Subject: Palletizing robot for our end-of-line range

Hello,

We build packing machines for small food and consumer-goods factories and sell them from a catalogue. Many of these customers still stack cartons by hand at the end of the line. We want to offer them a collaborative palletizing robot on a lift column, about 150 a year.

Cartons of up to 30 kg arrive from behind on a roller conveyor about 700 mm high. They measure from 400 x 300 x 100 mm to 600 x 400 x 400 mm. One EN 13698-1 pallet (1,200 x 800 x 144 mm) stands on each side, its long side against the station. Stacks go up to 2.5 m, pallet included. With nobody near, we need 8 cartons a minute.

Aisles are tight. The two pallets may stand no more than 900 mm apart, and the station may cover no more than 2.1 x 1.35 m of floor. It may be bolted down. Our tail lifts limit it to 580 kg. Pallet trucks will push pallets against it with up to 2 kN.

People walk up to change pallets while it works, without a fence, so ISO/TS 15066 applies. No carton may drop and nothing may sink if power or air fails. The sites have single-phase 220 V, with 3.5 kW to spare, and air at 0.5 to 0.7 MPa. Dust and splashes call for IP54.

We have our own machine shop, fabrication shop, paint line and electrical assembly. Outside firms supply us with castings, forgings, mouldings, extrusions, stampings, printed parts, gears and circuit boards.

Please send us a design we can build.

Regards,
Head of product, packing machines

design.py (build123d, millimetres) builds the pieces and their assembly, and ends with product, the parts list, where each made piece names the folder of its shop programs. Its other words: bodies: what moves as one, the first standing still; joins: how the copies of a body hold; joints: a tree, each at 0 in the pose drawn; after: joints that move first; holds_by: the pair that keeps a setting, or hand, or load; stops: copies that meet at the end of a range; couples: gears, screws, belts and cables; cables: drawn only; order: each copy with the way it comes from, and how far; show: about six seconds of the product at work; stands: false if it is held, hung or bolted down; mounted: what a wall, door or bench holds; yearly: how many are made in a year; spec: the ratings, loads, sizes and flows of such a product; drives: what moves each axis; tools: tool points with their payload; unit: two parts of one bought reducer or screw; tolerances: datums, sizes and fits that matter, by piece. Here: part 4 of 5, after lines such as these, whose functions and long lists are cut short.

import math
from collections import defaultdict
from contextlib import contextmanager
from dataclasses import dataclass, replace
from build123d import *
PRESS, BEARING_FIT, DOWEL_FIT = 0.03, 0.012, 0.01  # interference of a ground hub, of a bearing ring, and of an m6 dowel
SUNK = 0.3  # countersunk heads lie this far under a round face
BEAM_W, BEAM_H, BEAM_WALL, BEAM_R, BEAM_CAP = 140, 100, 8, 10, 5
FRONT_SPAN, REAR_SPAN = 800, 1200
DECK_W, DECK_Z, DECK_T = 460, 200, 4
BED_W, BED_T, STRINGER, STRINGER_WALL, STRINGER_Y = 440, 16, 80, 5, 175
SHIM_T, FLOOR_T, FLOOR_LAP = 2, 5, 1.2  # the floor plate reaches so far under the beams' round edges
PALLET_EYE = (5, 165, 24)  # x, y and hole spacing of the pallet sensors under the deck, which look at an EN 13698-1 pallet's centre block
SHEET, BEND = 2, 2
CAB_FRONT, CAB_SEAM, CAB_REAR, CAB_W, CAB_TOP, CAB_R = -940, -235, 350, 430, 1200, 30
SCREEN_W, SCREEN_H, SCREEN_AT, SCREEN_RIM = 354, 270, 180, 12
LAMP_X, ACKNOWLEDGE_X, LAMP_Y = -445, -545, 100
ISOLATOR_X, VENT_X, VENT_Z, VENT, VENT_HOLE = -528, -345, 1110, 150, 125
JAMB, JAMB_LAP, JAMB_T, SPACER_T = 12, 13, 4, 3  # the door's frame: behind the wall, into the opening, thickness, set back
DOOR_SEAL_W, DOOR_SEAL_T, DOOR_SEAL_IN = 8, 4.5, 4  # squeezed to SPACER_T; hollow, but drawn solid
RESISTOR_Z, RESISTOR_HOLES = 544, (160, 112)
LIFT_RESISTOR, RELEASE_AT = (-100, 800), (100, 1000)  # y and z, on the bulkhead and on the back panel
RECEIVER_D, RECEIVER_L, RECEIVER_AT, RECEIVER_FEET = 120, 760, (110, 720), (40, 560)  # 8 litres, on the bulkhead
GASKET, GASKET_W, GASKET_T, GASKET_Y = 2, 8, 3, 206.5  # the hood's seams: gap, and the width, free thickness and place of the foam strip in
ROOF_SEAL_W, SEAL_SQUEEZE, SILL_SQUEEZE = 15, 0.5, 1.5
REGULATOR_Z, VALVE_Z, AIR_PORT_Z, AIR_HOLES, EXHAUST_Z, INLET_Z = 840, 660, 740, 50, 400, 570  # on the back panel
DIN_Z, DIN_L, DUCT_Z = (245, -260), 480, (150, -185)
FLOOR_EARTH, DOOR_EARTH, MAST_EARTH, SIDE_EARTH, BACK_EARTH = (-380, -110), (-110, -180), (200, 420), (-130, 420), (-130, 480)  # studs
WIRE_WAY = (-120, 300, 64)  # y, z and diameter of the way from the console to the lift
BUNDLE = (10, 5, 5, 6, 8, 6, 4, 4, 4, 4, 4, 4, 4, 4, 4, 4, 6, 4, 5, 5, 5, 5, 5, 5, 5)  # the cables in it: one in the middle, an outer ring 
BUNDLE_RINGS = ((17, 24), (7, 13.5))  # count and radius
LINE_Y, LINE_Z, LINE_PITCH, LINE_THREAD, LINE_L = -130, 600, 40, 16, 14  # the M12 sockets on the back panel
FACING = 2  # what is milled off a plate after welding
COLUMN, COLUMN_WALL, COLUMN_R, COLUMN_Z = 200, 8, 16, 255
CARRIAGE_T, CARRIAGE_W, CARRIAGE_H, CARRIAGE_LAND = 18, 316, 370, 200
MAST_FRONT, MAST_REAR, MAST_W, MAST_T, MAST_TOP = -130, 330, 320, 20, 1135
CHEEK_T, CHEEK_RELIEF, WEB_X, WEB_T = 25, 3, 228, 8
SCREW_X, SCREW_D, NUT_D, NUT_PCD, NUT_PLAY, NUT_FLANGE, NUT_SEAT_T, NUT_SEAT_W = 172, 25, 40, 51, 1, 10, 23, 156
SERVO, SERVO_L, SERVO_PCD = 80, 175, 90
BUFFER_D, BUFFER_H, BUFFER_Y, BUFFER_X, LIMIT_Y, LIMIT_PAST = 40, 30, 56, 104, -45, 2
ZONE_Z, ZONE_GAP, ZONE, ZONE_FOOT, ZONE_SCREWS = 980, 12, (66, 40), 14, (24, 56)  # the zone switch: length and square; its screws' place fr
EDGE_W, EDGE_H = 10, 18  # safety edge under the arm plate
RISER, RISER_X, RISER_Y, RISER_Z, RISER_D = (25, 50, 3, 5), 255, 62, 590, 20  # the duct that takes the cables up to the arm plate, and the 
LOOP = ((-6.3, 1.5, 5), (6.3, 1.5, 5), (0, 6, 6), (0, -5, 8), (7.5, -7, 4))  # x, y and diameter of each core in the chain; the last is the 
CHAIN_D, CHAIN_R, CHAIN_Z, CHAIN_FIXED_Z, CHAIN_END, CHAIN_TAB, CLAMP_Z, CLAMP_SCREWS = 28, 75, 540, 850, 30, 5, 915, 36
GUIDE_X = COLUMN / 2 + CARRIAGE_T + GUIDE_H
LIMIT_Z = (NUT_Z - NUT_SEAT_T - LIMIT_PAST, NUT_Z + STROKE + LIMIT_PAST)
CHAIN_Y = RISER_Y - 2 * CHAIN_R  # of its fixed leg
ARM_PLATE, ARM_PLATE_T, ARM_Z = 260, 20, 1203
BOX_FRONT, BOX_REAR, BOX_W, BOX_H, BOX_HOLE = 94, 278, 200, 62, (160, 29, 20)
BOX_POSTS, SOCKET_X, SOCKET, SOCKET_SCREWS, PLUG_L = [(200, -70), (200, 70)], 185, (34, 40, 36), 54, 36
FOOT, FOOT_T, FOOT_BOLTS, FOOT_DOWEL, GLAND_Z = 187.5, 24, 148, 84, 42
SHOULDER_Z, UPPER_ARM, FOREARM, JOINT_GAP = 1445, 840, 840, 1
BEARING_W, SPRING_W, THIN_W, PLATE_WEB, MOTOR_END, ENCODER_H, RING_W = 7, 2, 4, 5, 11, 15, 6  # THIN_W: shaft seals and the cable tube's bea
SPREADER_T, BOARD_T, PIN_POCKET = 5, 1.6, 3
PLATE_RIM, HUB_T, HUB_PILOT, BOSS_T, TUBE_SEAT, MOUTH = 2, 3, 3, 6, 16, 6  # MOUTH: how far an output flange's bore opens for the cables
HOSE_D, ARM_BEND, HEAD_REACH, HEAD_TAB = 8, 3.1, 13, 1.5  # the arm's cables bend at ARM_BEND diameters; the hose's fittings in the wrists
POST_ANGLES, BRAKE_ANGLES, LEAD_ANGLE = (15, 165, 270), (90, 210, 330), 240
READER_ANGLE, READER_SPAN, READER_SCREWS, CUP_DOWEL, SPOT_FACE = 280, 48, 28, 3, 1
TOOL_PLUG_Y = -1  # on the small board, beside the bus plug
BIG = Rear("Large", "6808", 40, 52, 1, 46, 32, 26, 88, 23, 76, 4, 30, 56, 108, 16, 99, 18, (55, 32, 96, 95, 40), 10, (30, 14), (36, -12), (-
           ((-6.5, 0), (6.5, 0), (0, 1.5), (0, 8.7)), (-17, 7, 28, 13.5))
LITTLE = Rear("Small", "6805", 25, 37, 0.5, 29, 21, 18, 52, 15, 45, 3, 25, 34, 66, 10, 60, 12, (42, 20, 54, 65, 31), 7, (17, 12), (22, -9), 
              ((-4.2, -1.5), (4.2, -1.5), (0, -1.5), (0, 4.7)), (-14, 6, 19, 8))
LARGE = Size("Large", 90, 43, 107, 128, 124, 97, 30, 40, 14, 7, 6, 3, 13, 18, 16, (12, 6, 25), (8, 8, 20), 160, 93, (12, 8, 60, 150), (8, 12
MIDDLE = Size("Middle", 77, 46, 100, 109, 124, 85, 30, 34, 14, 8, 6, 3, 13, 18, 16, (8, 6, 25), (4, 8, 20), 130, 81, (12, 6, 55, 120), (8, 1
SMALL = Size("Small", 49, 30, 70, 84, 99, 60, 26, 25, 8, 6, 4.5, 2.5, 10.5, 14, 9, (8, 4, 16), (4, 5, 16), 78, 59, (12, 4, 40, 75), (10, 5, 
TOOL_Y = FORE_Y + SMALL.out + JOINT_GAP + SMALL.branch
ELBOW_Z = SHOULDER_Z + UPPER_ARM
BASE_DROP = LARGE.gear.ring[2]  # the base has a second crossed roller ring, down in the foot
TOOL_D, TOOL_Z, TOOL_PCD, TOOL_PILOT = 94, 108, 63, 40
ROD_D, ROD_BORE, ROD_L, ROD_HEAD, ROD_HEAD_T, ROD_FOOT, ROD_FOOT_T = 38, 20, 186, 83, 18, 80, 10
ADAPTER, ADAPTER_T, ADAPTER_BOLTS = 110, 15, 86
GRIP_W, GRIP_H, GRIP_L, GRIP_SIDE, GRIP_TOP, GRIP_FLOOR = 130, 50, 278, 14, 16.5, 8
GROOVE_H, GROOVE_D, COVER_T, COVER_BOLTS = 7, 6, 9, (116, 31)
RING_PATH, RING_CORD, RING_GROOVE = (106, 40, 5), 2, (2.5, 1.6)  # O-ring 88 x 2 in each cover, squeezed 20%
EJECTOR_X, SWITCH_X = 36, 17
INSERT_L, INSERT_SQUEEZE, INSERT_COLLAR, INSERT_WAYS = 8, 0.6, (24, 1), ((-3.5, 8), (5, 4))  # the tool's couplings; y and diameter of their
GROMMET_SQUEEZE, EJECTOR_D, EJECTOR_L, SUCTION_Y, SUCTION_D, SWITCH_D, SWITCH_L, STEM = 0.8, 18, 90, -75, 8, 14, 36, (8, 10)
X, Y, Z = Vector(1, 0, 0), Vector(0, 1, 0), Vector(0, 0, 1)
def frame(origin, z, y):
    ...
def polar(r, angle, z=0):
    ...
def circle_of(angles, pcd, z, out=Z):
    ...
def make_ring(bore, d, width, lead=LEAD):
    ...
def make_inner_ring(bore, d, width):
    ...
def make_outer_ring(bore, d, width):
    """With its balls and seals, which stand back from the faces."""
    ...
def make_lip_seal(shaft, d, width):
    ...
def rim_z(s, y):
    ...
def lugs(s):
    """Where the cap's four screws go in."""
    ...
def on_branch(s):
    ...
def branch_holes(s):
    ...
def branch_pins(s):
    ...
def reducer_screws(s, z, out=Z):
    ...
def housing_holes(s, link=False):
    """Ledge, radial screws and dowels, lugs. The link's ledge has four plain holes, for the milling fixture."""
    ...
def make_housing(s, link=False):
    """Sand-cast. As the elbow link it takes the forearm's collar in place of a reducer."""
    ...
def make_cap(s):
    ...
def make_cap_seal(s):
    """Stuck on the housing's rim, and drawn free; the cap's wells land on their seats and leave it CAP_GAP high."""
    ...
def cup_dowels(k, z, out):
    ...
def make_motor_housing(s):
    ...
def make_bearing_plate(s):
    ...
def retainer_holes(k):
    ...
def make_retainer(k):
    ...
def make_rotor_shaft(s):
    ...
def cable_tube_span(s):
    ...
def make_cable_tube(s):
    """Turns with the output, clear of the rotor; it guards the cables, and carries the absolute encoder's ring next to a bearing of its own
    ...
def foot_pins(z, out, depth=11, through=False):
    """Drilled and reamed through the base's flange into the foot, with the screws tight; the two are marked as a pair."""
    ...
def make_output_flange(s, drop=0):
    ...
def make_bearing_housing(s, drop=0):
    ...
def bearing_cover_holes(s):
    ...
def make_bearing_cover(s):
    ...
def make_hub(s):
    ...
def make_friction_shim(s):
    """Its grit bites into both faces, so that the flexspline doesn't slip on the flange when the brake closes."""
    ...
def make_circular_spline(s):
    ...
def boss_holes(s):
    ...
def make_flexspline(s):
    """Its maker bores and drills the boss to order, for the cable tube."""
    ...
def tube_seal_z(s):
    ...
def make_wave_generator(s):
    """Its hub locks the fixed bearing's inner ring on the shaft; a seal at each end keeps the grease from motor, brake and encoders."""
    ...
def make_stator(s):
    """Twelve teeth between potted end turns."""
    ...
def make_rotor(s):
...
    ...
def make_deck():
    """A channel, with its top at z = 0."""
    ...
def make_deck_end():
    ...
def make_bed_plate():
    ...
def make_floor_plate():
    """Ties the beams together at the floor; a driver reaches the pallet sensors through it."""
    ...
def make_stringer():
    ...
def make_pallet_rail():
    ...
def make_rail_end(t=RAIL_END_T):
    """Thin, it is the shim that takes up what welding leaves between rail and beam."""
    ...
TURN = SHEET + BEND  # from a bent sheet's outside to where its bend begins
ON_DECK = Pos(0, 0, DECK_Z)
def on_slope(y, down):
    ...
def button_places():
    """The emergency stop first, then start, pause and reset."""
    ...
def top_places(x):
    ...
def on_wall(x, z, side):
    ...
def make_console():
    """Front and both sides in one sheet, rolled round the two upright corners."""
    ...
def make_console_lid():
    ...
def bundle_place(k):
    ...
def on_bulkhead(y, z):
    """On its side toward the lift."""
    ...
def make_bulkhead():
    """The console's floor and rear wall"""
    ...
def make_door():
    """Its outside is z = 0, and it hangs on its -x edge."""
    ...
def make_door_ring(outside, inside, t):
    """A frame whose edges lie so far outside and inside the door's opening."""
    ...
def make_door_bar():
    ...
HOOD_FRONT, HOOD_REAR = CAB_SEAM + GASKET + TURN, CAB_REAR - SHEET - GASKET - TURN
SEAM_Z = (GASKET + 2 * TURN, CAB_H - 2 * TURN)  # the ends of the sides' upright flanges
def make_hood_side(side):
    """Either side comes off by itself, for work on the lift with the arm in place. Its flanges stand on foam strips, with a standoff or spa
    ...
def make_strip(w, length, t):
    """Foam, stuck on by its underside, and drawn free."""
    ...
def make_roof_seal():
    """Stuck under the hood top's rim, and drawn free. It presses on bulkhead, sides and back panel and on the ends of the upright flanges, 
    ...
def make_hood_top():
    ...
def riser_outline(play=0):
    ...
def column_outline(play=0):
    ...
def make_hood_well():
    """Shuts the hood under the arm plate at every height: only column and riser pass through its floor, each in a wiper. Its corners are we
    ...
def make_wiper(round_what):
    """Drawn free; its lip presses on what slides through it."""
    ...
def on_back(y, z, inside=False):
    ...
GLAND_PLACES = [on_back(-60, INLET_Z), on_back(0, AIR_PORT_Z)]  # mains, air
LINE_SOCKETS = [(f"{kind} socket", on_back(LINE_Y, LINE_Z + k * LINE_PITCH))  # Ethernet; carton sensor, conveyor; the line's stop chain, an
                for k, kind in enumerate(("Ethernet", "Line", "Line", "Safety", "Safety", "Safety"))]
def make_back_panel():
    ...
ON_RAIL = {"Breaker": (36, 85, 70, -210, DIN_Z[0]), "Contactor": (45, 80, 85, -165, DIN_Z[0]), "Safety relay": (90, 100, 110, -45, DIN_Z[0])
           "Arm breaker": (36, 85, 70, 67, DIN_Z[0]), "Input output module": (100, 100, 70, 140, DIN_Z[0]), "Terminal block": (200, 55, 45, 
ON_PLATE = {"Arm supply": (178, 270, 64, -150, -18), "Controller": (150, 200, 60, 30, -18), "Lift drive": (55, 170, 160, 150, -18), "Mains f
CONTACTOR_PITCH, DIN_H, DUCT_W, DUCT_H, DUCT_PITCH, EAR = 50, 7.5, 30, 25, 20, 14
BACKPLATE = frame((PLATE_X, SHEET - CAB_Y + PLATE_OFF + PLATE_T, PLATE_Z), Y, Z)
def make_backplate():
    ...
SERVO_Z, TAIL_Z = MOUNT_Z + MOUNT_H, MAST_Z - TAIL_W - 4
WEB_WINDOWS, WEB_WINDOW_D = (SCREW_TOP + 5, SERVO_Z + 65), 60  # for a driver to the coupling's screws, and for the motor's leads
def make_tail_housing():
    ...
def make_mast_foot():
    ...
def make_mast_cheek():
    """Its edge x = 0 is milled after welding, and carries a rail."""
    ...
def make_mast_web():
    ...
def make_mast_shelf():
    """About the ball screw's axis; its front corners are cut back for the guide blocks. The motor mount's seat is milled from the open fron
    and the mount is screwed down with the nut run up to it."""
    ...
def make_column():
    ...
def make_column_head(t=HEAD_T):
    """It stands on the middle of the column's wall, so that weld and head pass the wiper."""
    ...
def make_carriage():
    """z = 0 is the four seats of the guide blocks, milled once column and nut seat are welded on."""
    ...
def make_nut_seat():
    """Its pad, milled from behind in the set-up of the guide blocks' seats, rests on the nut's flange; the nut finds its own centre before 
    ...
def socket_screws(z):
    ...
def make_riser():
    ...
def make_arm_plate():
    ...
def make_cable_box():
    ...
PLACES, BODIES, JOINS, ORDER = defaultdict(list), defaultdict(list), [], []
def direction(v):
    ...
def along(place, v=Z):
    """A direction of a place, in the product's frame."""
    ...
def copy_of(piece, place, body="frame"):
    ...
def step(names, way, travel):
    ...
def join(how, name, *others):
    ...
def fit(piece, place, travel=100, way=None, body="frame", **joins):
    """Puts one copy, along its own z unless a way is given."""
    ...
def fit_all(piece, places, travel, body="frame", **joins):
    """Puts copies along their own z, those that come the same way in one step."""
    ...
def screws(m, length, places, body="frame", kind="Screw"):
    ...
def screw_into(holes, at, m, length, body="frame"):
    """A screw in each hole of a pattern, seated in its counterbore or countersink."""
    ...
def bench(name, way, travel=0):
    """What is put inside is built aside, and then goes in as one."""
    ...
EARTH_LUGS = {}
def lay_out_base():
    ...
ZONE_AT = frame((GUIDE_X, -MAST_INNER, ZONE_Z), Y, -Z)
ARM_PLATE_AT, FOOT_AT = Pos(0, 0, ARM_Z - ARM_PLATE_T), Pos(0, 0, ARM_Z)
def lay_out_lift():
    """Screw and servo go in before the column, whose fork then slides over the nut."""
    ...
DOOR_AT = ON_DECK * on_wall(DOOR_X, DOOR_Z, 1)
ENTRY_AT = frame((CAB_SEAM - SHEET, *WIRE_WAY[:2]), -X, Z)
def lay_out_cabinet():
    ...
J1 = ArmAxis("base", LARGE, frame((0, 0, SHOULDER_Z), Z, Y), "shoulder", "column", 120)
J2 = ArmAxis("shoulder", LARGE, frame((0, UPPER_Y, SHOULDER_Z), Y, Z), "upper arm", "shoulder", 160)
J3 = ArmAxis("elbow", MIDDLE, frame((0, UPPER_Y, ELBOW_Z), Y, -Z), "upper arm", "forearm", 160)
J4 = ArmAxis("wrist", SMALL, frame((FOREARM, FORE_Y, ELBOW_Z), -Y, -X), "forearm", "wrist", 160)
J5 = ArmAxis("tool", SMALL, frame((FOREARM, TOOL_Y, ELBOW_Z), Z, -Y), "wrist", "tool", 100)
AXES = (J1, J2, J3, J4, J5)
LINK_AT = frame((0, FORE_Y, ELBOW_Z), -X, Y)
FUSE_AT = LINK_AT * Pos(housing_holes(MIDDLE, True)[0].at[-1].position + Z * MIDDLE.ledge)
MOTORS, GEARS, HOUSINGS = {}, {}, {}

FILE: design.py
def bearing(piece, place, j, inner, way, travel, on):
    """Both rings at once; the inner is pressed on."""
    rings = [copy_of(f"{piece} inner ring", place, inner), copy_of(f"{piece} outer ring", place, j.case)]
    step(rings, way, travel)
    join("press", rings[0], on)


def lay_out_joint(j, way):
    """Motor and output are built aside, and go into the housing from its output end; their screws, the encoders and the board go in from under the cap."""
    s, k, at, up = j.size, j.size.rear, j.at, along(j.at)
    size, rear, m, drop = s.name + " ", k.name + " ", k.screw, BASE_DROP * (j is J1)

    def level(z):
        return at * Pos(0, 0, z)

    with bench(f"{j.name} joint", way, 40):
        housing = HOUSINGS[j.name] = fit(size + "housing", at, body=j.case)
        with bench(f"{j.name} motor", -up, s.out + s.brim + 20):
            can = fit(size + "motor housing", at, body=j.case)
            fit_all("Dowel 3x8", [at * p for p in cup_dowels(k, s.brim - 4, Z).at], 10, j.case, press=can)
            stator = fit(size + "stator", at, s.floor - s.back + 5, -up, j.case, glue=can)
            fit(rear + "wave spring", level(s.floor + BEARING_W), s.tail - s.back + 5, -up, j.case)
            with bench(f"{j.name} rotor", -up, s.disc - s.back + 15):
                shaft = fit(size + "rotor shaft", at, body=j.rotor)
                MOTORS[j.name] = [stator, fit(size + "rotor", at, s.disc - s.coil + 10, up, j.rotor, glue=shaft)]
                bearing(rear + "bearing", level(s.floor), j, j.rotor, up, 50, shaft)
            fit(size + "bearing plate", at, 45, -up, j.case)
            bearing(rear + "bearing", level(s.back + 1), j, j.rotor, -up, 45, shaft)
            with bench(f"{j.name} retainer", -up, 45):
                retainer = fit(rear + "bearing retainer", level(s.back), body=j.case)
                fit(rear + "shaft seal", level(s.back - PLATE_WEB + THIN_W) * Rot(180, 0, 0), 10, body=j.case, press=retainer)
            screw_into(retainer_holes(k), level(s.back), 3, 10, j.case)
            brake = [copy_of(("Base " if j is J1 else size) + part, level(s.tail), body) for part, body in (("brake", j.case), ("brake disc", j.rotor))]
            step(brake, up, s.brim - s.tail + 5)  # the shaft's nose stands on the press's anvil
            join("press", brake[1], shaft)
            screws(m, k.screw_l, [at * p for p in circle_of(BRAKE_ANGLES, k.brake_pcd, s.disc)], j.case)
            cam = fit(f"{j.reducer} wave generator", at, 35, -up, j.rotor, press=shaft)  # and now its rear end does, so that no ball takes either press's force
            fit(rear + "tube seal", level(tube_seal_z(s) + THIN_W) * Rot(180, 0, 0), 10, body=j.rotor, press=cam)
        with bench(f"{j.name} output", -up, s.out + s.deck + 5):
            fit(("Base " if j is J1 else size) + "bearing housing", at, body=j.case)
            for z in (s.face, s.face - drop)[:1 + bool(drop)]:
                step([copy_of(f"{j.reducer} bearing {ring} ring", level(z), body) for ring, body in (("outer", j.case), ("inner", j.output))], -up, 40)
            with bench(f"{j.name} bearing cover", -up, 10):
                cover = fit(size + "bearing cover", level(-drop), body=j.case)
                fit(size + "gap seal", level(s.face - drop) * Rot(180, 0, 0), 12, body=j.case, press=cover)
            screw_into(bearing_cover_holes(s), level(-drop), *s.cover[1:3], j.case)
            flange = fit({"base": "Base output flange", "tool": "Tool flange"}.get(j.name, size + "output flange"), at, 45, -up, j.output)
            if s.shim:
                fit("Friction shim", level(s.heel - HUB_PILOT), s.gear.length, body=j.output)
            fit(size + "output hub", at, s.gear.length, body=j.output)
            if s.shim:
                fit("Friction shim", level(s.split - s.shim), s.gear.length, body=j.output)
            GEARS[j.name] = [cam, fit(f"{j.reducer} flexspline", at, s.gear.length, body=j.output)]
            screw_into(boss_holes(s), at, *s.output[1:3], j.output)
            fit(f"{j.reducer} circular spline", at, 30, body=j.case)
            tube = fit(size + "cable tube", at, s.gear.length + 30, body=j.output, press=flange)
        screws(*s.bolts[1:3], [at * p for p in reducer_screws(s, s.shelf - SPOT_FACE)], j.case)
        for piece, bore, z, body in zip(("rotor", "output"), k.rings, (s.disc + 1, s.brim - 1 - RING_W), (j.rotor, j.output)):
            fit(f"{rear}{piece} encoder ring", level(z), s.top - s.disc, body=body)
            fit("Set screw M3x4", at * ring_screw(bore, z) * Pos(0, 0, 4 - PRESS / 2), (k.ring - bore) / 2 + 1, body=body)
        bearing(rear + "tube bearing", level(s.brim), j, j.output, up, 20, tube)
        to_cup, to_reader, *_ = spreader_holes(k)
        with bench(f"{j.name} heat spreader", up, s.top - s.disc):
            fit(rear + "heat spreader", level(s.brim), body=j.case)
            fit(rear + "encoder reader", level(s.brim), 10, -up, j.case)
            screw_into(to_reader, level(s.brim), 3, 10, j.case)
        screw_into(to_cup, level(s.brim), m, 2 * m + 4, j.case)
        fit(rear + "drive board", level(s.deck), 30, body=j.case)
        fit_all(f"Standoff M{m}x{k.post}", [at * p for p in circle_of(POST_ANGLES, k.post_pcd, s.deck + BOARD_T)], 30, j.case)
        plate = s.deck + BOARD_T + k.post
        with bench(f"{j.name} cable plate", up, UNION_L + 20):
            fit(rear + "cable plate", level(plate), body=j.case)
            fit(rear + "cable clamp", level(plate), 10, -up, j.case)
            if j is J4:
                fit("Hose elbow", at, 20, body=j.case)
            if j is J5:
                union = [copy_of("Rotary union head", at, j.case), copy_of("Rotary union rotor", at, j.output)]
                step(union, up, UNION_L + 20)
                join("glue", union[1], tube)
            screws(3, 8, [at * p for p in board_clamp_screws(k, plate + SHEET + HEAD_TAB * (s is SMALL))], j.case, "Button screw")
        screws(m, 8, [at * p for p in circle_of(POST_ANGLES, k.post_pcd, plate + SHEET)], j.case, "Button screw")
        if j is J1:
            fit_all("Dowel 8x20", [at * p * Pos(0, 0, -10) for p in foot_pins(s.nose - drop, -Z).at], 15, j.output, press=flange)
            fit("Foot", FOOT_AT, 40, -Z, j.output)
            screw_into(foot_holes()[2], FOOT_AT, 8, 30, j.output)


def drive_pins(housing, s, holes, at, body):
    _, d, length = s.pins
    fit_all(f"Link dowel {d}x{length}", [at * p * Pos(0, 0, -SUNK - length) for p in holes.at], length + 2, body, press=housing)


def close_branch(housing, s, at, body):
    screw_into(branch_holes(s), at, *s.radial[1:], body)
    drive_pins(housing, s, branch_pins(s), at, body)


def close_cap(housing, s, at, body):
    height, m = s.top - rim_z(s, -s.r - s.bulge), s.rear.screw
    fit(f"{s.name} cap seal", at, height, body=body, glue=housing)
    fit(f"{s.name} cap", at, height, body=body)
    fit_all(f"Screw M{m}x{2 * m + 2}", [at * Pos(p + Z * s.cap_wall) for p in lugs(s)], height, body)


def lay_out_tube(name, sizes, at, body):
    """A fluted tube, bonded and screwed into its two collars; at is the face of the housing at its root."""
    *_, length, root, tip = sizes
    start = root.height - root.hold
    ends = [at, at * Pos(0, 0, start + length - tip.hold + tip.height) * Rot(180, 0, 0)]
    with bench(name[0], along(at), 25):
        tube = fit(name[0], at * Pos(0, 0, start), body=body)
        for piece, c, place in zip(name[1:], (root, tip), ends):
            fit(piece, place, c.hold + 5, -along(place), body, glue=tube)
            screw_into(collar_holes(c)[1], place, 5, 10, body)


ROD_AT = Pos(FOREARM, TOOL_Y, ELBOW_Z - TOOL_Z)
ADAPTER_AT = ROD_AT * Pos(0, 0, -ROD_L - ADAPTER_T)
GRIPPER_AT = ADAPTER_AT * Pos(0, 0, -GRIP_H / 2)


def lay_out_arm():
    fit_all("Dowel 8x20", [FOOT_AT * p for p in foot_dowels(-10, Z)], 15, "column", press="Arm plate-1")
    lay_out_joint(J1, Z)
    bolts = foot_holes()[0]
    for p in bolts.at:  # the base is turned to uncover each of them for the driver
        fit("Screw M12x30", FOOT_AT * p * Pos(0, 0, -bolts.counter[1]), way=[Z * 45, X * p.position.X], body="column")
    fit("Foot gland", FOOT_AT * foot_holes()[-1].at[0] * Pos(0, 0, -0.05), 15, body="column")  # its insert's four holes are drawn as one
    fit("Riser grommet", FOOT_AT * Pos(RISER_X, RISER_Y), 30, body="column", press="Arm plate-1")
    socket_at = FOOT_AT * Pos(SOCKET_X, 0)
    fit("Arm socket", socket_at, 20, body="column")
    screws(5, 10, [socket_at * p for p in socket_screws(3)], "column", "Button screw")
    fit("Arm plug", socket_at, way=[-X * (SOCKET[0] / 2 + 2), Z * 50], body="column")
    fit_all("Standoff M5x60", [FOOT_AT * Pos(*p) for p in BOX_POSTS], 15, "column")
    fit("Cable box", FOOT_AT, way=[Z * 70, X * 100], body="column")
    screws(5, 8, [FOOT_AT * Pos(*p, BOX_H) for p in BOX_POSTS], "column", "Button screw")
    lay_out_joint(J2, Y)
    close_branch(HOUSINGS[J1.name], LARGE, J1.at, J1.case)
    close_cap(HOUSINGS[J1.name], LARGE, J1.at, J1.case)
    lay_out_tube(("Upper arm tube", "Shoulder collar", "Elbow collar"), UPPER, J2.at * on_branch(LARGE), J2.case)
    close_branch(HOUSINGS[J2.name], LARGE, J2.at, J2.case)
    lay_out_joint(J3, Z)
    close_branch(HOUSINGS[J3.name], MIDDLE, J3.at, J3.case)
    link = fit("Elbow link", LINK_AT, 25, -Y, J3.output)
    fit("Wrist fuse", FUSE_AT, 130, body=J3.output, snap=link)
    close_branch(link, MIDDLE, LINK_AT, J3.output)
    lay_out_tube(("Forearm tube", "Forearm collar", "Wrist collar"), FORE, LINK_AT * Pos(0, 0, -MIDDLE.out) * Rot(180, 0, 0), J3.output)
    _, radial, pins, *_ = housing_holes(MIDDLE, True)
    screw_into(radial, LINK_AT, 6, 20, J3.output)
    drive_pins(link, MIDDLE, pins, LINK_AT, J3.output)
    for j, way in ((J4, X), (J5, Y)):
        lay_out_joint(j, way)
        close_branch(HOUSINGS[j.name], SMALL, j.at, j.case)
    for j in AXES[1:]:
        close_cap(HOUSINGS[j.name], j.size, j.at, j.case)
    close_cap(link, MIDDLE, LINK_AT, J3.output)


def lay_out_tool():
    """Rod and gripper each plug into a socket as they are screwed on. The gripper's leads are joined with the ejectors' cover drawn out."""
    rod_at, body_top, over = J5.at * Pos(0, 0, -TOOL_Z), GRIPPER_AT * Pos(0, 0, GRIP_H / 2), Pos(0, 0, 2 * INSERT_COLLAR[1]) * Rot(0, 180, 0)
    plug_at = ROD_AT * Pos(0, 0, 4)
    fit("Dowel 6x14", rod_at * rod_holes()[2].at[0] * Pos(0, 0, 7) * Rot(180, 0, 0), 15, body="tool", press="Tool flange-1")
    fit("Tool socket", plug_at * over, 20, body="tool", press="Tool flange-1")
    with bench("rod", -Z, 15):
        rod = fit("Rod", rod_at, body="tool")
        fit("Tool plug", plug_at, 15, body="tool", press=rod)
    screws(6, 25, [rod_at * p for p in circle_of(TOOL_ANGLES, TOOL_PCD, -ROD_HEAD_T, -Z)], "tool")
    adapter = fit("Adapter", ADAPTER_AT, 15, -Z, "tool")
    screw_into(adapter_holes()[0], ADAPTER_AT, 8, 16, "tool")
    fit("Tool socket", body_top * over, 15, body="tool", press=adapter)
    with bench("gripper", -Z, 20):
        body = fit("Gripper body", GRIPPER_AT, body="tool")
        across, down, galleries, gauges, *_ = feed_holes()
        fit("Lead seal", GRIPPER_AT * lead_way().at[0] * Pos(0, 0, -lead_way().depth), 20, body="tool", glue=body)
        fit("Tool plug", body_top, 15, body="tool", press=body)
        fit_all("Feed plug", [GRIPPER_AT * p for p in across.at + down.at], 10, "tool")
        fit_all("Gallery plug", [GRIPPER_AT * p for p in galleries.at], 12, "tool")
        fit_all("Suction cup", [GRIPPER_AT * p for p in cup_places()], 15, "tool")
        fit_all("Port plug", [GRIPPER_AT * p * Pos(0, 0, -GROOVE_D) for p in gauges.at], 20, "tool")
        for side in (-1, 1):
            at = GRIPPER_AT * frame((0, side * GRIP_L / 2, 0), Y * side, Z)
            fit("Cover ring", at * Pos(0, 0, RING_GROOVE[1] - RING_CORD / 2), 10, body="tool")
            if side > 0:
                fit("Plain end cover", at, 10, body="tool")
            else:
                with bench("ejector cover", -Y, 120):
                    fit("Ejector end cover", at, body="tool")
                    large, small = ([at * p * Pos(0, 0, -COVER_T) * Rot(180, 0, 0) for p in holes.at] for holes in cover_holes(True)[1:])
                    fit_all("Ejector", large, 15, "tool")
                    for piece, place in zip(("Vacuum switch", "Release valve"), small):
                        fit(piece, place, 15, body="tool")
            screw_into(cover_holes(False)[0], at, 5, 16, "tool")
    holes = adapter_holes()[1]
    for p in holes.at:
        fit("Screw M6x16", ADAPTER_AT * p * Pos(0, 0, -holes.counter[1]), way=[Z * 30, X * 2 * p.position.X], body="tool")


lay_out_base()
lay_out_lift()
lay_out_cabinet()
lay_out_arm()
lay_out_tool()


# ---------------------------------------------------------------- cables and air
CABLES = []
RED, BLUE_CORE, DARK, GREY, EARTH, HOSE = "red rubber", "blue rubber", "black rubber", "grey rubber", "green rubber", "#4a86cf plastic"
BRANCH_Z, LUG_H = (-2, 3, 18, 10), (7, 9)  # of each core in a branch; height over the board of the lower and the upper lug on a terminal
SOCKET_LANES, GLAND_LANES = (-13, -6.5, 1, 10.5), ((-6.5, -2), (-4, 4.5), (2.5, 5), (3.5, -4))  # y of each core in the arm's connector; y and z in the foot's gland


def leg(body, place, *points):
    return [(body, (place * Pos(*p)).position) for p in points]


def cable(d, finish, way, bend=4):
    """Straight runs between the points of way, with bends of so many diameters' radius, or what the runs leave room for."""
    points = [p for _, p in way]
    runs = [b - a for a, b in zip(points, points[1:])]
    turns = [0, *(math.tan(math.radians(a.get_angle(b)) / 2) for a, b in zip(runs, runs[1:])), 0]
    through = [[way[0][0], direction(points[0]), direction(runs[0].normalized())]]
    for k in range(1, len(points) - 1):
        radius = min(bend * d, *(0.98 * runs[i].length / max(turns[i] + turns[i + 1], 1e-6) for i in (k - 1, k)))
        for side, run in ((-1, runs[k - 1]), (1, runs[k]))[:2 if turns[k] > 0.01 else 1]:
            through.append([way[k][0], direction(points[k] + run.normalized() * side * radius * turns[k]), direction(run.normalized())])
    CABLES.append({"d": d, "finish": finish, "through": [*through, [way[-1][0], direction(points[-1]), direction(runs[-1].normalized())]]})


def plug(s, core, side):
    """Where a core ends on a board, from the shaft (-1) or the branch (1); both cores of a pole share a screw terminal."""
    k = s.rear
    x, y = (side * k.bus[0], k.bus[1]) if core == 2 else ((2 * core - 1) * k.supply[0], k.supply[1])
    return x, y, s.deck + BOARD_T + LUG_H[side > 0]


def arch(s):
    """Height at which the hose crosses the board."""
    return PLATE_TOP if s is SMALL else s.deck + BOARD_T + s.rear.post + 1


def shaft_way(j, core):
    """From the output flange through the hollow shaft. The hose ends over the board and the bus in the clamp; behind the clamp a supply core turns back to its terminal."""
    s, k = j.size, j.size.rear
    (x, y), (front, length, _, height), r = k.lanes[core], k.clamp, ARM_BEND * k.wires[0]
    z, far = s.deck + BOARD_T + height, front - length - r
    if core == 3:
        over = [(x, y, arch(s) - HOSE_D * (s is SMALL))]
    elif core == 2:
        over = [(x, y, z), (x, front - length + 1, z)]
    else:
        over = [(x, y, z), (x, far, z), (x + math.copysign(2.25 * r, x), far, z), plug(s, core, -1)]
    return leg(j.output, j.at, (x, y, cable_tube_span(s)[0])) + leg(j.case, j.at, (x, y, s.disc), *over)


def ribbon_way(j, end):
    """Behind the clamp the jacket is off, and the signal cores run to their plug under the 48 V core."""
    k, top = j.size.rear, j.size.deck + BOARD_T
    front, length, _, height = k.clamp
    rear, low = front - length, top + height - k.wires[0]
    far = rear - ARM_BEND * k.wires[0]
    return leg(j.case, j.at, (0, rear + 1, top + height), (0, rear - 2.2 * k.wires[3], top + height), (-k.bus[0] / 2, far, low), (-k.bus[0] - 4, far, low), (*end, top + LUG_H[0]))


def branch_way(j, core, next_joint=None):
    """From the board under the cable plate's ear, down inside the housing's wall, and into the branch; there it lines up with the shaft of next_joint."""
    s, k = j.size, j.size.rear
    r = s.r - s.wall - (HOSE_D / 2 + 1 if core == 3 else BIG.wires[core // 2] / 2 + 2)
    if core == 3:
        way = [(0, HEAD_REACH, arch(s))]
    else:
        way = [plug(s, core, 1)]
        way += [(k.supply[0] - k.terminal + 1, 3, way[0][2])] * (core == 2)
    x, _, z = way[-1]
    low = (j.at.inverse() * next_joint.at * Pos(*k.lanes[core])).position if next_joint else Vector(0.6 * x, 0, BRANCH_Z[core])
    over_shaft = core == 3 and s is not SMALL
    return leg(j.case, j.at, *way[over_shaft:], (x, math.sqrt(r**2 - x**2), z), (low.X, math.sqrt(r**2 - low.X**2), low.Z))


def link_way(core):
    """Over the link's ledge, to where it turns into the forearm."""
    x, y = BIG.lanes[core]
    return leg(J3.output, J3.at, (x - 14, y, -MIDDLE.out - JOINT_GAP - MIDDLE.branch + 2 * x))


def chain_way(x=0, y=0):
    """Down the energy chain's fixed leg, round its bend and up to the riser."""
    r = (CHAIN_R + y) / math.cos(math.radians(15))
    bend = [(RISER_X + x, RISER_Y - CHAIN_R + p.X, CHAIN_Z + p.Y) for p in (polar(r, a) for a in range(195, 360, 30))]
    return leg("frame", Pos(), (RISER_X + x, CHAIN_Y - y, CHAIN_FIXED_Z), *bend) + leg("column", Pos(), (RISER_X + x, RISER_Y + y, RISER_Z))


def loop_way(core):
    """From over the clamp behind the mast, through the chain and up the riser."""
    x, y, _ = LOOP[core]
    return leg("frame", Pos(), *((RISER_X + x + behind, CHAIN_Y - y, CLAMP_Z + 50) for behind in (30, 0))) + chain_way(x, y) + leg("column", Pos(), (RISER_X + x, RISER_Y + y, ARM_Z - 60))


def foot_ways(core):
    """From the riser to the socket in the cable box, and from the plug into the foot."""
    (x, y, _), across, (v, up), side = LOOP[core], SOCKET_LANES[core], GLAND_LANES[core], ARM_Z + SOCKET[2] - 7
    z, plug_end = ARM_Z + GLAND_Z + up, SOCKET_X - PLUG_L
    return (leg("column", Pos(), (RISER_X + x, RISER_Y + y, side), (RISER_X - 18, across, side), (SOCKET_X + SOCKET[0] / 2, across, side)),
            leg("column", Pos(), (plug_end, across, side), (plug_end - 9, across, side), (plug_end - 27, v, z), (LARGE.r - 20, v, z), (*BIG.lanes[core], z)))


def duct_way(a, b):
    """Between two terminals on the backplate, each (u, v), by the ducts' nearest slots; the ducts are joined at their +x ends."""
    z, end = 12 + len(CABLES) % 3 * 4, -DIN_L / 2 - 16

    def into_duct(u, v):
        row, slot = min(DUCT_Z, key=lambda y: abs(y - v)), DUCT_PITCH * round(u / DUCT_PITCH)
        return [(u, v, z), *[(slot, row + math.copysign(DUCT_W / 2 + 4, v - row), z)] * (slot != u), (slot, row, z)]

    first, last = into_duct(*a), into_duct(*b)[::-1]
    between = [(end, p[1], z) for p in (first[-1], last[0])] * (first[-1][1] != last[0][1])
    return leg("frame", BACKPLATE, *first, *between, *last[first[-1] == last[0]:])


def terminal(unit, u, side=None):
    """On the face of a unit that looks at a duct."""
    _, h, _, _, v = {**ON_RAIL, **ON_PLATE}[unit]
    return u, v + (side or (-1 if v > 0 else 1)) * h / 2

def field_way(k):
    """From the terminal block through the bulkhead and along the mast; k counts the places in the bundle."""
    (_, y, z), (w, _, _, u, v) = (ENTRY_AT * Pos(bundle_place(k))).position, ON_RAIL["Terminal block"]
    offset = Vector(y - WIRE_WAY[0], z - WIRE_WAY[1])
    return leg("frame", BACKPLATE, (u - w / 2, v + 0.7 * offset.Y, 20 + 0.4 * offset.X), (u - w / 2 - 25, v + 0.7 * offset.Y, 20 + 0.4 * offset.X)) + leg(
        "frame", Pos(), (CAB_SEAM - 30, y, z), (CAB_SEAM + 40, y, z), (CAB_SEAM + 120, -186 + 0.7 * offset.X, z))


def up_the_mast(k, x, z):
    way = field_way(k)
    last = way[-1][1]
    return way + leg("frame", Pos(), (x, last.Y, last.Z), (x, last.Y, z))


def to_front(unit, u, start):
    """From a device on the panels to a terminal on the front of a unit."""
    _, h, depth, middle, v = {**ON_RAIL, **ON_PLATE}[unit]
    reach = 200 + len(CABLES) % 5 * 8
    return start + leg("frame", BACKPLATE, (middle + u, v + 10, reach), (middle + u, v + 10, depth))


def wire_arm():
    def spans(core):
        return [branch_way(J1, core, J2) + shaft_way(J2, core),
                branch_way(J2, core) + branch_way(J3, core)[::-1],
                shaft_way(J3, core)[::-1] + link_way(core) + branch_way(J4, core)[::-1],
                shaft_way(J4, core)[::-1] + branch_way(J5, core, J4)[::-1]]

    for core, finish in enumerate((RED, BLUE_CORE, GREY)):
        to_socket, from_plug = foot_ways(core)
        cable(BIG.wires[core // 2], finish, up_the_mast(1 + core, 278 + 8 * core, CLAMP_Z + 50) + loop_way(core) + to_socket, ARM_BEND)
        cable(BIG.wires[core // 2], finish, from_plug + shaft_way(J1, core), ARM_BEND)
        for n, (k, way) in enumerate(zip((BIG, BIG, BIG, LITTLE), spans(core))):
            if (n, core) == (2, 0):  # only the 48 V core is fused, and it keeps its section as far as the fuse
                cable(BIG.wires[0], finish, shaft_way(J3, core)[::-1] + leg(J3.output, FUSE_AT, (-6, 45, 22), (-6, 10, 22)), ARM_BEND)
                k, way = LITTLE, leg(J3.output, FUSE_AT, (6, 10, 14), (6, 35, 14)) + branch_way(J4, core)[::-1]
            cable(k.wires[core // 2], finish, way, ARM_BEND)
    for j in AXES:
        k = j.size.rear
        cable(k.wires[3], GREY, ribbon_way(j, (-k.bus[0], TOOL_PLUG_Y if j is J5 else k.bus[1])), ARM_BEND)
    cable(CHAIN_D, "black plastic", chain_way())  # the round energy chain, bend radius CHAIN_R; its links are left undrawn
    x, z = RISER_X + LOOP[4][0], ARM_Z - ARM_PLATE_T - EDGE_H / 2
    cable(BUNDLE[10], "yellow rubber", up_the_mast(10, 302, CLAMP_Z + 50) + loop_way(4)[:-1] + leg("column", Pos(), (x, RISER_Y + LOOP[4][1], z - 90), (RISER_X, RISER_Y, z), (RISER_X, BOX_W / 2 - EDGE_W, z)))
    valve, (to_socket, hose) = ON_DECK * on_back(0, VALVE_Z, True), foot_ways(3)
    cable(HOSE_D, HOSE, leg("frame", valve, (-20, 22, 14), (-20, 60, 14), (-10, 120, 30), (-10, CLAMP_Z + 70 - VALVE_Z, 30)) + loop_way(3) + to_socket, ARM_BEND)
    *to_elbow, to_union = spans(3)
    cable(HOSE_D, HOSE, sum(to_elbow, hose + shaft_way(J1, 3)), ARM_BEND)
    cable(HOSE_D, HOSE, to_union, ARM_BEND)
    z = SMALL.deck + BOARD_T + LITTLE.clamp[3]
    cable(LITTLE.wires[1], GREY, leg(J5.case, J5.at, (0, -LITTLE.way / 2, z), (0, LITTLE.clamp[0] - LITTLE.clamp[1] + 1, z)))
    union, flange, rod, adapter = TOOL_Z + UNION_Z - UNION_L, 6 + INSERT_L, 4 - INSERT_L, INSERT_L + 2 - ROD_L - ADAPTER_T
    for (y, d), finish in zip(INSERT_WAYS, (HOSE, GREY)):
        for ends in ((union, flange), (rod, adapter)):
            cable(d, finish, leg("tool", ROD_AT, *((0, y, z) for z in ends)))
    y, roof, stems = INSERT_WAYS[1][0], GRIP_H / 2 - GRIP_TOP, SWITCH_L + STEM[1] - GRIP_L / 2
    for side in (-1, 1):
        cable(2.5, DARK, leg("tool", GRIPPER_AT, (side, y, roof), (side, y, -2), (side * 18, 90, -2), (side * 2, 110, -8), (side * 6, -20, -10), (side * SWITCH_X, -70, 0), (side * SWITCH_X, stems, 0)))
    for j in AXES:
        s, k = j.size, j.size.rear
        (row, pitch, gap), top, edge = k.row, s.deck + BOARD_T, -k.board[3] - k.wires[2] - 3

        def out_of_slot(across, r, z):
            return polar(r, LEAD_ANGLE, z) + polar(across, LEAD_ANGLE + 90)

        def over_edge(x, y, height):
            return [(0.8 * x, edge, s.brim - 10), (0.8 * x, edge, top + height), (x, y, top + height)]

        for phase, finish in zip((-1, 0, 1), (RED, DARK, BLUE_CORE)):
            r, across, z = (s.rotor + s.stator) / 4 + 1, phase * k.wires[2], s.floor - 2 + 3.2 * k.wires[2]
            cable(k.wires[2], finish, leg(j.case, j.at, out_of_slot(across, r, s.floor - 2), out_of_slot(across, r, z), out_of_slot(across, s.can / 2 + 4 * k.wires[2], z), *over_edge(phase * pitch, row, 8)))
        coil = [out_of_slot(0, k.brake / 2, s.tail + k.brake_l / 2)]
        reader = [polar((k.ring + k.brake) / 4, angle, s.brim - 6) for angle in (READER_ANGLE - READER_SPAN / 2, LEAD_ANGLE)]
        for start, place, finish in ((coil, (gap, row), DARK), (reader, k.encoders, GREY)):
            cable(k.wires[3], finish, leg(j.case, j.at, *start, out_of_slot(0, k.cup / 2 + 12, start[0].Z), *over_edge(*place, 12), (*place, top + 4)), ARM_BEND)


def wire_cabinet():
    block = "Terminal block"
    relay, safety = "Safety relay", "yellow rubber"
    for d, finish, a, b in ((4, DARK, ("Breaker", -200), ("Mains filter", 200)), (3, DARK, ("Mains filter", 220), ("Control supply", 35)), (4, DARK, ("Mains filter", 210), ("Arm supply", -180)),
                            (4, DARK, ("Mains filter", 228), ("Lift drive", 160)), (5, RED, ("Arm supply", -100), ("Arm breaker", 60)), (5, RED, ("Arm breaker", 78), ("Contactor", -170)),
                            (5, RED, ("Contactor", -150), ("Contactor", -120)), (5, RED, ("Contactor", -105), (block, -140)), (5, BLUE_CORE, ("Arm supply", -160, -1), (block, -120)),
                            (3, RED, ("Arm supply", -180, -1), (block, -170)), (3, BLUE_CORE, ("Control supply", 15), (relay, -10)), (3, BLUE_CORE, ("Control supply", 15), ("Controller", 60)),
                            (3, BLUE_CORE, ("Control supply", 35), ("Input output module", 100)), (3, safety, (relay, -58), ("Contactor", -180)), (3, safety, (relay, -52), ("Contactor", -100)),
                            (3, safety, (relay, -46), ("Controller", 20)), (4, safety, (relay, -40), ("Lift drive", 130)), (4, safety, (relay, -34), (block, -100)), (3, safety, (relay, -28), (block, -60)),
                            (3, GREY, ("Controller", 80), ("Input output module", 120)), (3, GREY, ("Controller", 100), ("Lift drive", 140)), (4, GREY, ("Input output module", 180), (block, -160)),
                            (4, GREY, ("Controller", -20, -1), (block, -40)), (4, DARK, ("Lift drive", 160, -1), (block, 0)), (4, GREY, ("Lift drive", 140, -1), (block, -20)),
                            (4, DARK, ("Lift drive", 170, -1), (block, 10)), (3, BLUE_CORE, ("Control supply", 35), (block, -80)),
                            (5, safety, (relay, -16), (block, -70)), (5, safety, (relay, -4), (block, -50)), (5, GREY, ("Controller", 0, -1), (block, -30))):
        cable(d, finish, duct_way(terminal(*a), terminal(*b)))

    block_v = ON_RAIL[block][4]
    cable(10, DARK, up_the_mast(0, CAB_REAR - 44, INLET_Z) + leg("frame", ON_DECK * GLAND_PLACES[0], (0, 0, -44), (0, 0, 60)))
    behind = WEB_X + WEB_T
    for k, d, z in ((4, 8, SERVO_Z + 58), (5, 6, SERVO_Z + 73)):
        cable(d, "orange rubber" if d == 8 else EARTH, up_the_mast(k, 260 + 7 * k, z) + leg("frame", Pos(), (260 + 7 * k, -14, z), (SCREW_X + SERVO / 2 + 10, -14, z)))
    for k, z in zip((6, 7), LIMIT_Z):
        cable(4, DARK, up_the_mast(k, MAST_REAR + 2 if z < 500 else 300, z + 200 * (z < 500)) + leg("frame", Pos(), (MAST_REAR + 2 if z < 500 else 300, -85, z + 200 * (z < 500)), (295, -85, z), (295, LIMIT_Y, z), (behind + 14, LIMIT_Y, z)))
    valve, fan = ON_DECK * on_back(0, VALVE_Z, True), ON_DECK * on_back(0, EXHAUST_Z)
    cable(4, DARK, up_the_mast(8, MAST_REAR + 4, VALVE_Z) + leg("frame", valve, (75, 0, 14)))
    cable(4, DARK, up_the_mast(9, MAST_REAR - 4, EXHAUST_Z) + leg("frame", fan, (3 - VENT_HOLE / 2, 0, -24)))
    regulator = ON_DECK * on_back(0, REGULATOR_Z)
    receiver, top = ON_DECK * on_bulkhead(*RECEIVER_AT), (RECEIVER_L / 2 + 12, RECEIVER_D / 2 + 4)

    def along_the_side(z):
        return leg("frame", Pos(), (CAB_REAR - 40, 60, z), (CAB_REAR - 40, 180, z), (CAB_SEAM + 150, 180, z), (CAB_SEAM + 90, 190, z + 60))

    cable(10, HOSE, leg("frame", regulator, (23, 0, 34), (75, 0, 34), (75, AIR_PORT_Z - REGULATOR_Z, 70), (0, AIR_PORT_Z - REGULATOR_Z, 70), (0, AIR_PORT_Z - REGULATOR_Z, -40))
          + along_the_side(AIR_PORT_Z) + leg("frame", receiver, (80, top[0], top[1] + 12), (22, top[0], top[1] + 12)))
    cable(10, HOSE, leg("frame", valve, (10, 22, 14), (10, 45, 20)) + along_the_side(VALVE_Z + 45) + leg("frame", receiver, (80, top[0], top[1] - 12), (22, top[0], top[1] - 12)))
    cable(BUNDLE[17], DARK, field_way(17)[:-1] + leg("frame", receiver, (-80, -300, top[1]), (-80, *top), (-22, *top)))
    cable(BUNDLE[16], DARK, field_way(16)[:-1] + leg("frame", ON_DECK * on_bulkhead(*LIFT_RESISTOR), (0, -200, 22), (0, -RESISTOR_HOLES[0] / 2 - 10, 22)))
    cable(BUNDLE[15], safety, up_the_mast(15, CAB_REAR - 14, RELEASE_AT[1] + 70) + leg("frame", ON_DECK * on_back(*RELEASE_AT), (0, 70, -35), (0, 20, -35)))
    inner = 1 + BUNDLE_RINGS[0][0]
    cable(BUNDLE[inner], safety, up_the_mast(inner, 270, WEB_WINDOWS[1]) + leg("frame", Pos(), (270, -22, WEB_WINDOWS[1]), (WEB_X - 9, -22, WEB_WINDOWS[1]))
          + leg("frame", ZONE_AT, (WEB_X - 9 - GUIDE_X, 0, ZONE_FOOT + ZONE[1] / 2), (ZONE[0] + COLUMN / 2 + CARRIAGE_T + FACING + ZONE_GAP - GUIDE_X, 0, ZONE_FOOT + ZONE[1] / 2)))
    for k, (piece, place) in enumerate(LINE_SOCKETS, inner + 1):
        at = ON_DECK * place
        cable(BUNDLE[k], safety if piece == "Safety socket" else GREY, up_the_mast(k, CAB_REAR - 38, at.position.Z) + leg("frame", at, (0, 0, -38), (0, 0, -LINE_L)))
    for side in (-1, 1):
        x, y = PALLET_EYE[0] - 18, side * STRINGER_Y
        cable(4, DARK, leg("frame", Pos(), (x, y, BEAM_H - 6), (SENSOR_WAY[0], y, BEAM_H - 6), (SENSOR_WAY[0], side * SENSOR_LEADS, BEAM_H - 6), (SENSOR_WAY[0], side * SENSOR_LEADS, DECK_Z + 50))
              + leg("frame", BACKPLATE, (-150 + side * 6, block_v - 50, 20), (-150 + side * 6, terminal(block, 0, -1)[1], 20)))

    def behind_panel(place, depth, x=0):
        return leg("frame", ON_DECK * place, (x, 0, -depth), (x, 0, -depth - 50))

    stop, *buttons = button_places()
    for side, finish in ((-1, RED), (1, BLUE_CORE)):
        cable(4, safety, to_front(relay, 5 * side, behind_panel(stop, 50, 8 * side)))
        for n, place in enumerate(buttons + top_places(LAMP_X) + top_places(ACKNOWLEDGE_X)):
            start = behind_panel(place, 50, 8 * side)
            cable(2, finish, to_front("Input output module", 10 * n - 40 + 2 * side, start + [("frame", Vector(start[-1][1].X, 30, start[-1][1].Z))]))
    cable(3, DARK, to_front("Input output module", 40, behind_panel(on_wall(VENT_X, VENT_Z, -1), 40)))
    cable(6, GREY, to_front("Controller", 0, behind_panel(on_slope(0, SCREEN_AT), 42)))
    cable(6, DARK, to_front("Arm supply", 0, leg("frame", Pos(), (CAB_FRONT + 32, 8, RESISTOR_Z), (CAB_FRONT + 120, 8, RESISTOR_Z))))
    isolator = on_wall(ISOLATOR_X, VENT_Z, -1)
    cable(8, DARK, to_front("Breaker", 0, behind_panel(isolator, 68, -10)))
    cable(8, DARK, to_front(block, 0, behind_panel(isolator, 68, 10) + leg("frame", ON_DECK * isolator, (10, 0, -250))))


def wire_earth():
    def lug(name):
        return leg(*EARTH_LUGS[name], (20, 0, 5.5), (42, 0, 5.5), (62, 0, 26))

    cable(4, EARTH, to_front("Terminal block", -60, lug("console")))
    cable(4, EARTH, to_front("Terminal block", -80, lug("door") + leg("door", DOOR_AT, (-235, DOOR_EARTH[1], -40)) + leg("frame", DOOR_AT, (-235, -300, -90), (-235, -120, -130))))
    for k, name in enumerate(("mast", "right", "back"), 11):
        end = lug(name)[::-1]
        cable(BUNDLE[k], EARTH, (up_the_mast(k, end[0][1].X - 10, end[0][1].Z - 30) if name != "right" else field_way(k)[:-1]) + end)
    cable(BUNDLE[14], EARTH, field_way(14)[:-1] + leg("frame", Pos(), (CAB_SEAM + 70, -60, WIRE_WAY[1]), (CAB_SEAM + 70, 190, WIRE_WAY[1])) + lug("left")[::-1])


wire_arm()
wire_cabinet()
wire_earth()

if __name__ == "__main__":
    def copies(piece, shape):
        return [place * shape for place in PLACES[piece]]

    assembly = Compound(children=[
        *copies("Deck", make_deck()),  # Deck
        *copies("Bed plate", make_bed_plate()),  # Bed plate
        *copies("Stringer", make_stringer()),  # Stringer
        *copies("Deck end", make_deck_end()),  # Deck end
        *copies("Front beam", make_beam(FRONT_SPAN)),  # Front beam
        *copies("Rear beam", make_beam(REAR_SPAN)),  # Rear beam
        *copies("Beam cap", make_beam_cap()),  # Beam cap
        *copies("Floor plate", make_floor_plate()),  # Floor plate
        *copies("Bracket pad", make_bracket_pad()),  # Bracket pad
        *copies("Floor bracket", make_floor_bracket()),  # Floor bracket
        *copies("Mast foot", make_mast_foot()),  # Mast foot
        *copies("Mast cheek", make_mast_cheek()),  # Mast cheek
        *copies("Mast web", make_mast_web()),  # Mast web
        *copies("Mast shelf", make_mast_shelf()),  # Mast shelf
        *copies("Tail housing", make_tail_housing()),  # Tail housing
        *copies("Pallet rail", make_pallet_rail()),  # Pallet rail
        *copies("Rail end", make_rail_end()),  # Rail end
        *copies("Rail shim", make_rail_end(SHIM_T)),  # Rail shim
        *copies("Column", make_column()),  # Column
        *copies("Column head", make_column_head()),  # Column head
        *copies("Carriage", make_carriage()),  # Carriage
        *copies("Nut seat", make_nut_seat()),  # Nut seat
        *copies("Arm plate", make_arm_plate()),  # Arm plate
        *copies("Riser", make_riser()),  # Riser
        *copies("Console", make_console()),  # Console
        *copies("Console lid", make_console_lid()),  # Console lid
        *copies("Bulkhead", make_bulkhead()),  # Bulkhead
        *copies("Door", make_door()),  # Door
        *copies("Hood side left", make_hood_side(1)),  # Hood side left
        *copies("Hood side right", make_hood_side(-1)),  # Hood side right
        *copies("Hood top", make_hood_top()),  # Hood top
        *copies("Hood well", make_hood_well()),  # Hood well
        *copies("Roof seal", make_roof_seal()),  # Roof seal
        *copies("Seam seal", make_strip(GASKET_W, SEAM_Z[1] - SEAM_Z[0], GASKET_T)),  # Seam seal
        *copies("Side sill seal", make_strip(GASKET_W, HOOD_REAR - HOOD_FRONT, GASKET_T)),  # Side sill seal
        *copies("Sill spacer", make_ring(6.4, 18, GASKET, 0.2)),  # Sill spacer
        *copies("Cross sill seal", make_strip(GASKET + TURN + SEAL_SQUEEZE + SILL_SQUEEZE, CAB_W, SEAM_Z[0] + SEAL_SQUEEZE)),  # Cross sill seal
        *copies("Column wiper", make_wiper(column_outline)),  # Column wiper
        *copies("Riser wiper", make_wiper(riser_outline)),  # Riser wiper
        *copies("Back panel", make_back_panel()),  # Back panel
        *copies("Cable box", make_cable_box()),  # Cable box
        *copies("Backplate", make_backplate()),  # Backplate
        *copies("Door frame spacer", make_door_ring(JAMB, 0, SPACER_T)),  # Door frame spacer
        *copies("Door frame", make_door_ring(JAMB, JAMB_LAP, JAMB_T)),  # Door frame
        *copies("Door bar", make_door_bar()),  # Door bar
        *copies("Door seal", make_door_ring(-DOOR_SEAL_IN, DOOR_SEAL_IN + DOOR_SEAL_W, DOOR_SEAL_T)),  # Door seal
        *copies("Foot", make_foot()),  # Foot
        *copies("Elbow link", make_housing(MIDDLE, link=True)),  # Elbow link
        *copies("Large housing", make_housing(LARGE)),  # Large housing
        *copies("Large cap", make_cap(LARGE)),  # Large cap
        *copies("Large motor housing", make_motor_housing(LARGE)),  # Large motor housing
        *copies("Large bearing plate", make_bearing_plate(LARGE)),  # Large bearing plate
        *copies("Large rotor shaft", make_rotor_shaft(LARGE)),  # Large rotor shaft
        *copies("Large cable tube", make_cable_tube(LARGE)),  # Large cable tube
        *copies("Large output flange", make_output_flange(LARGE)),  # Large output flange
        *copies("Base output flange", make_output_flange(LARGE, BASE_DROP)),  # Base output flange
        *copies("Large stator", make_stator(LARGE)),  # Large stator
        *copies("Large rotor", make_rotor(LARGE)),  # Large rotor
        *copies("Large bearing housing", make_bearing_housing(LARGE)),  # Large bearing housing
        *copies("Base bearing housing", make_bearing_housing(LARGE, BASE_DROP)),  # Base bearing housing
        *copies("Large bearing cover", make_bearing_cover(LARGE)),  # Large bearing cover
        *copies("Large output hub", make_hub(LARGE)),  # Large output hub
        *copies("Large gap seal", make_lip_seal(*LARGE.gear.seal)),  # Large gap seal
        *copies("Large cap seal", make_cap_seal(LARGE)),  # Large cap seal
        *copies("Large brake", make_brake(LARGE.rear)),  # Large brake
        *copies("Large brake disc", make_brake_disc(LARGE.rear)),  # Large brake disc
        *copies("Base brake", make_brake(LARGE.rear)),  # Base brake
        *copies("Base brake disc", make_brake_disc(LARGE.rear)),  # Base brake disc
        *copies("Middle housing", make_housing(MIDDLE)),  # Middle housing
        *copies("Middle cap", make_cap(MIDDLE)),  # Middle cap
        *copies("Middle motor housing", make_motor_housing(MIDDLE)),  # Middle motor housing
        *copies("Middle bearing plate", make_bearing_plate(MIDDLE)),  # Middle bearing plate
        *copies("Middle rotor shaft", make_rotor_shaft(MIDDLE)),  # Middle rotor shaft
        *copies("Middle cable tube", make_cable_tube(MIDDLE)),  # Middle cable tube
        *copies("Middle output flange", make_output_flange(MIDDLE)),  # Middle output flange
        *copies("Middle stator", make_stator(MIDDLE)),  # Middle stator
        *copies("Middle rotor", make_rotor(MIDDLE)),  # Middle rotor
        *copies("Middle bearing housing", make_bearing_housing(MIDDLE)),  # Middle bearing housing
        *copies("Middle bearing cover", make_bearing_cover(MIDDLE)),  # Middle bearing cover
        *copies("Middle output hub", make_hub(MIDDLE)),  # Middle output hub
        *copies("Middle gap seal", make_lip_seal(*MIDDLE.gear.seal)),  # Middle gap seal
        *copies("Middle cap seal", make_cap_seal(MIDDLE)),  # Middle cap seal
        *copies("Middle brake", make_brake(MIDDLE.rear)),  # Middle brake
        *copies("Middle brake disc", make_brake_disc(MIDDLE.rear)),  # Middle brake disc
        *copies("Small housing", make_housing(SMALL)),  # Small housing
        *copies("Small cap", make_cap(SMALL)),  # Small cap
        *copies("Small motor housing", make_motor_housing(SMALL)),  # Small motor housing
        *copies("Small bearing plate", make_bearing_plate(SMALL)),  # Small bearing plate
        *copies("Small rotor shaft", make_rotor_shaft(SMALL)),  # Small rotor shaft
        *copies("Small cable tube", make_cable_tube(SMALL)),  # Small cable tube
        *copies("Small output flange", make_output_flange(SMALL)),  # Small output flange
        *copies("Small stator", make_stator(SMALL)),  # Small stator
        *copies("Small rotor", make_rotor(SMALL)),  # Small rotor
        *copies("Small bearing housing", make_bearing_housing(SMALL)),  # Small bearing housing
        *copies("Small bearing cover", make_bearing_cover(SMALL)),  # Small bearing cover
        *copies("Small output hub", make_hub(SMALL)),  # Small output hub
        *copies("Friction shim", make_friction_shim(SMALL)),  # Friction shim
        *copies("Small gap seal", make_lip_seal(*SMALL.gear.seal)),  # Small gap seal
        *copies("Small cap seal", make_cap_seal(SMALL)),  # Small cap seal
        *copies("Small brake", make_brake(SMALL.rear)),  # Small brake
        *copies("Small brake disc", make_brake_disc(SMALL.rear)),  # Small brake disc
        *copies("Large 120 to 1 circular spline", make_circular_spline(LARGE)),  # Large 120 to 1 circular spline
        *copies("Large 120 to 1 bearing outer ring", make_outer_ring(*LARGE.gear.ring)),  # Large 120 to 1 bearing outer ring
        *copies("Large 120 to 1 bearing inner ring", make_inner_ring(*LARGE.gear.ring)),  # Large 120 to 1 bearing inner ring
        *copies("Large 120 to 1 flexspline", make_flexspline(LARGE)),  # Large 120 to 1 flexspline
        *copies("Large 120 to 1 wave generator", make_wave_generator(LARGE)),  # Large 120 to 1 wave generator
        *copies("Large 160 to 1 circular spline", make_circular_spline(LARGE)),  # Large 160 to 1 circular spline
        *copies("Large 160 to 1 bearing outer ring", make_outer_ring(*LARGE.gear.ring)),  # Large 160 to 1 bearing outer ring
        *copies("Large 160 to 1 bearing inner ring", make_inner_ring(*LARGE.gear.ring)),  # Large 160 to 1 bearing inner ring
        *copies("Large 160 to 1 flexspline", make_flexspline(LARGE)),  # Large 160 to 1 flexspline
        *copies("Large 160 to 1 wave generator", make_wave_generator(LARGE)),  # Large 160 to 1 wave generator
        *copies("Middle 160 to 1 circular spline", make_circular_spline(MIDDLE)),  # Middle 160 to 1 circular spline
        *copies("Middle 160 to 1 bearing outer ring", make_outer_ring(*MIDDLE.gear.ring)),  # Middle 160 to 1 bearing outer ring
        *copies("Middle 160 to 1 bearing inner ring", make_inner_ring(*MIDDLE.gear.ring)),  # Middle 160 to 1 bearing inner ring
        *copies("Middle 160 to 1 flexspline", make_flexspline(MIDDLE)),  # Middle 160 to 1 flexspline
        *copies("Middle 160 to 1 wave generator", make_wave_generator(MIDDLE)),  # Middle 160 to 1 wave generator
        *copies("Small 160 to 1 circular spline", make_circular_spline(SMALL)),  # Small 160 to 1 circular spline
        *copies("Small 160 to 1 bearing outer ring", make_outer_ring(*SMALL.gear.ring)),  # Small 160 to 1 bearing outer ring
        *copies("Small 160 to 1 bearing inner ring", make_inner_ring(*SMALL.gear.ring)),  # Small 160 to 1 bearing inner ring
        *copies("Small 160 to 1 flexspline", make_flexspline(SMALL)),  # Small 160 to 1 flexspline
        *copies("Small 160 to 1 wave generator", make_wave_generator(SMALL)),  # Small 160 to 1 wave generator
        *copies("Small 100 to 1 circular spline", make_circular_spline(SMALL)),  # Small 100 to 1 circular spline
        *copies("Small 100 to 1 bearing outer ring", make_outer_ring(*SMALL.gear.ring)),  # Small 100 to 1 bearing outer ring
        *copies("Small 100 to 1 bearing inner ring", make_inner_ring(*SMALL.gear.ring)),  # Small 100 to 1 bearing inner ring
        *copies("Small 100 to 1 flexspline", make_flexspline(SMALL)),  # Small 100 to 1 flexspline
        *copies("Small 100 to 1 wave generator", make_wave_generator(SMALL)),  # Small 100 to 1 wave generator
        *copies("Large drive board", make_drive_board(BIG)),  # Large drive board
        *copies("Large cable plate", make_cable_plate(BIG)),  # Large cable plate
        *copies("Large cable clamp", make_board_clamp(BIG)),  # Large cable clamp
        *copies("Large bearing inner ring", make_inner_ring(BIG.journal, BIG.race, BEARING_W)),  # Large bearing inner ring
        *copies("Large bearing outer ring", make_outer_ring(BIG.journal, BIG.race, BEARING_W)),  # Large bearing outer ring
        *copies("Large wave spring", make_ring(BIG.race - 4.5, BIG.race - 0.6, SPRING_W, 0)),  # Large wave spring
        *copies("Large bearing retainer", make_retainer(BIG)),  # Large bearing retainer
        *copies("Large shaft seal", make_lip_seal(*BIG.seals[:2], THIN_W)),  # Large shaft seal
        *copies("Large tube seal", make_lip_seal(BIG.tube, BIG.seals[2], THIN_W)),  # Large tube seal
        *copies("Large tube bearing inner ring", make_inner_ring(BIG.tube, BIG.steady, THIN_W)),  # Large tube bearing inner ring
        *copies("Large tube bearing outer ring", make_outer_ring(BIG.tube, BIG.steady, THIN_W)),  # Large tube bearing outer ring
        *copies("Large heat spreader", make_heat_spreader(BIG)),  # Large heat spreader
        *copies("Large encoder reader", make_encoder_reader(BIG)),  # Large encoder reader
        *copies("Large rotor encoder ring", make_code_ring(BIG, BIG.rings[0])),  # Large rotor encoder ring
        *copies("Large output encoder ring", make_code_ring(BIG, BIG.rings[1])),  # Large output encoder ring
        *copies("Small drive board", make_drive_board(LITTLE)),  # Small drive board
        *copies("Small cable plate", make_cable_plate(LITTLE)),  # Small cable plate
        *copies("Small cable clamp", make_board_clamp(LITTLE)),  # Small cable clamp
        *copies("Hose elbow", make_hose_elbow()),  # Hose elbow

        *copies("Rotary union head", make_union_head()),  # Rotary union head
        *copies("Rotary union rotor", make_union_rotor()),  # Rotary union rotor
        *copies("Small bearing inner ring", make_inner_ring(LITTLE.journal, LITTLE.race, BEARING_W)),  # Small bearing inner ring
        *copies("Small bearing outer ring", make_outer_ring(LITTLE.journal, LITTLE.race, BEARING_W)),  # Small bearing outer ring
        *copies("Small wave spring", make_ring(LITTLE.race - 4.5, LITTLE.race - 0.6, SPRING_W, 0)),  # Small wave spring
        *copies("Small bearing retainer", make_retainer(LITTLE)),  # Small bearing retainer
        *copies("Small shaft seal", make_lip_seal(*LITTLE.seals[:2], THIN_W)),  # Small shaft seal
        *copies("Small tube seal", make_lip_seal(LITTLE.tube, LITTLE.seals[2], THIN_W)),  # Small tube seal
        *copies("Small tube bearing inner ring", make_inner_ring(LITTLE.tube, LITTLE.steady, THIN_W)),  # Small tube bearing inner ring
        *copies("Small tube bearing outer ring", make_outer_ring(LITTLE.tube, LITTLE.steady, THIN_W)),  # Small tube bearing outer ring
        *copies("Small heat spreader", make_heat_spreader(LITTLE)),  # Small heat spreader
        *copies("Small encoder reader", make_encoder_reader(LITTLE)),  # Small encoder reader
        *copies("Small rotor encoder ring", make_code_ring(LITTLE, LITTLE.rings[0])),  # Small rotor encoder ring
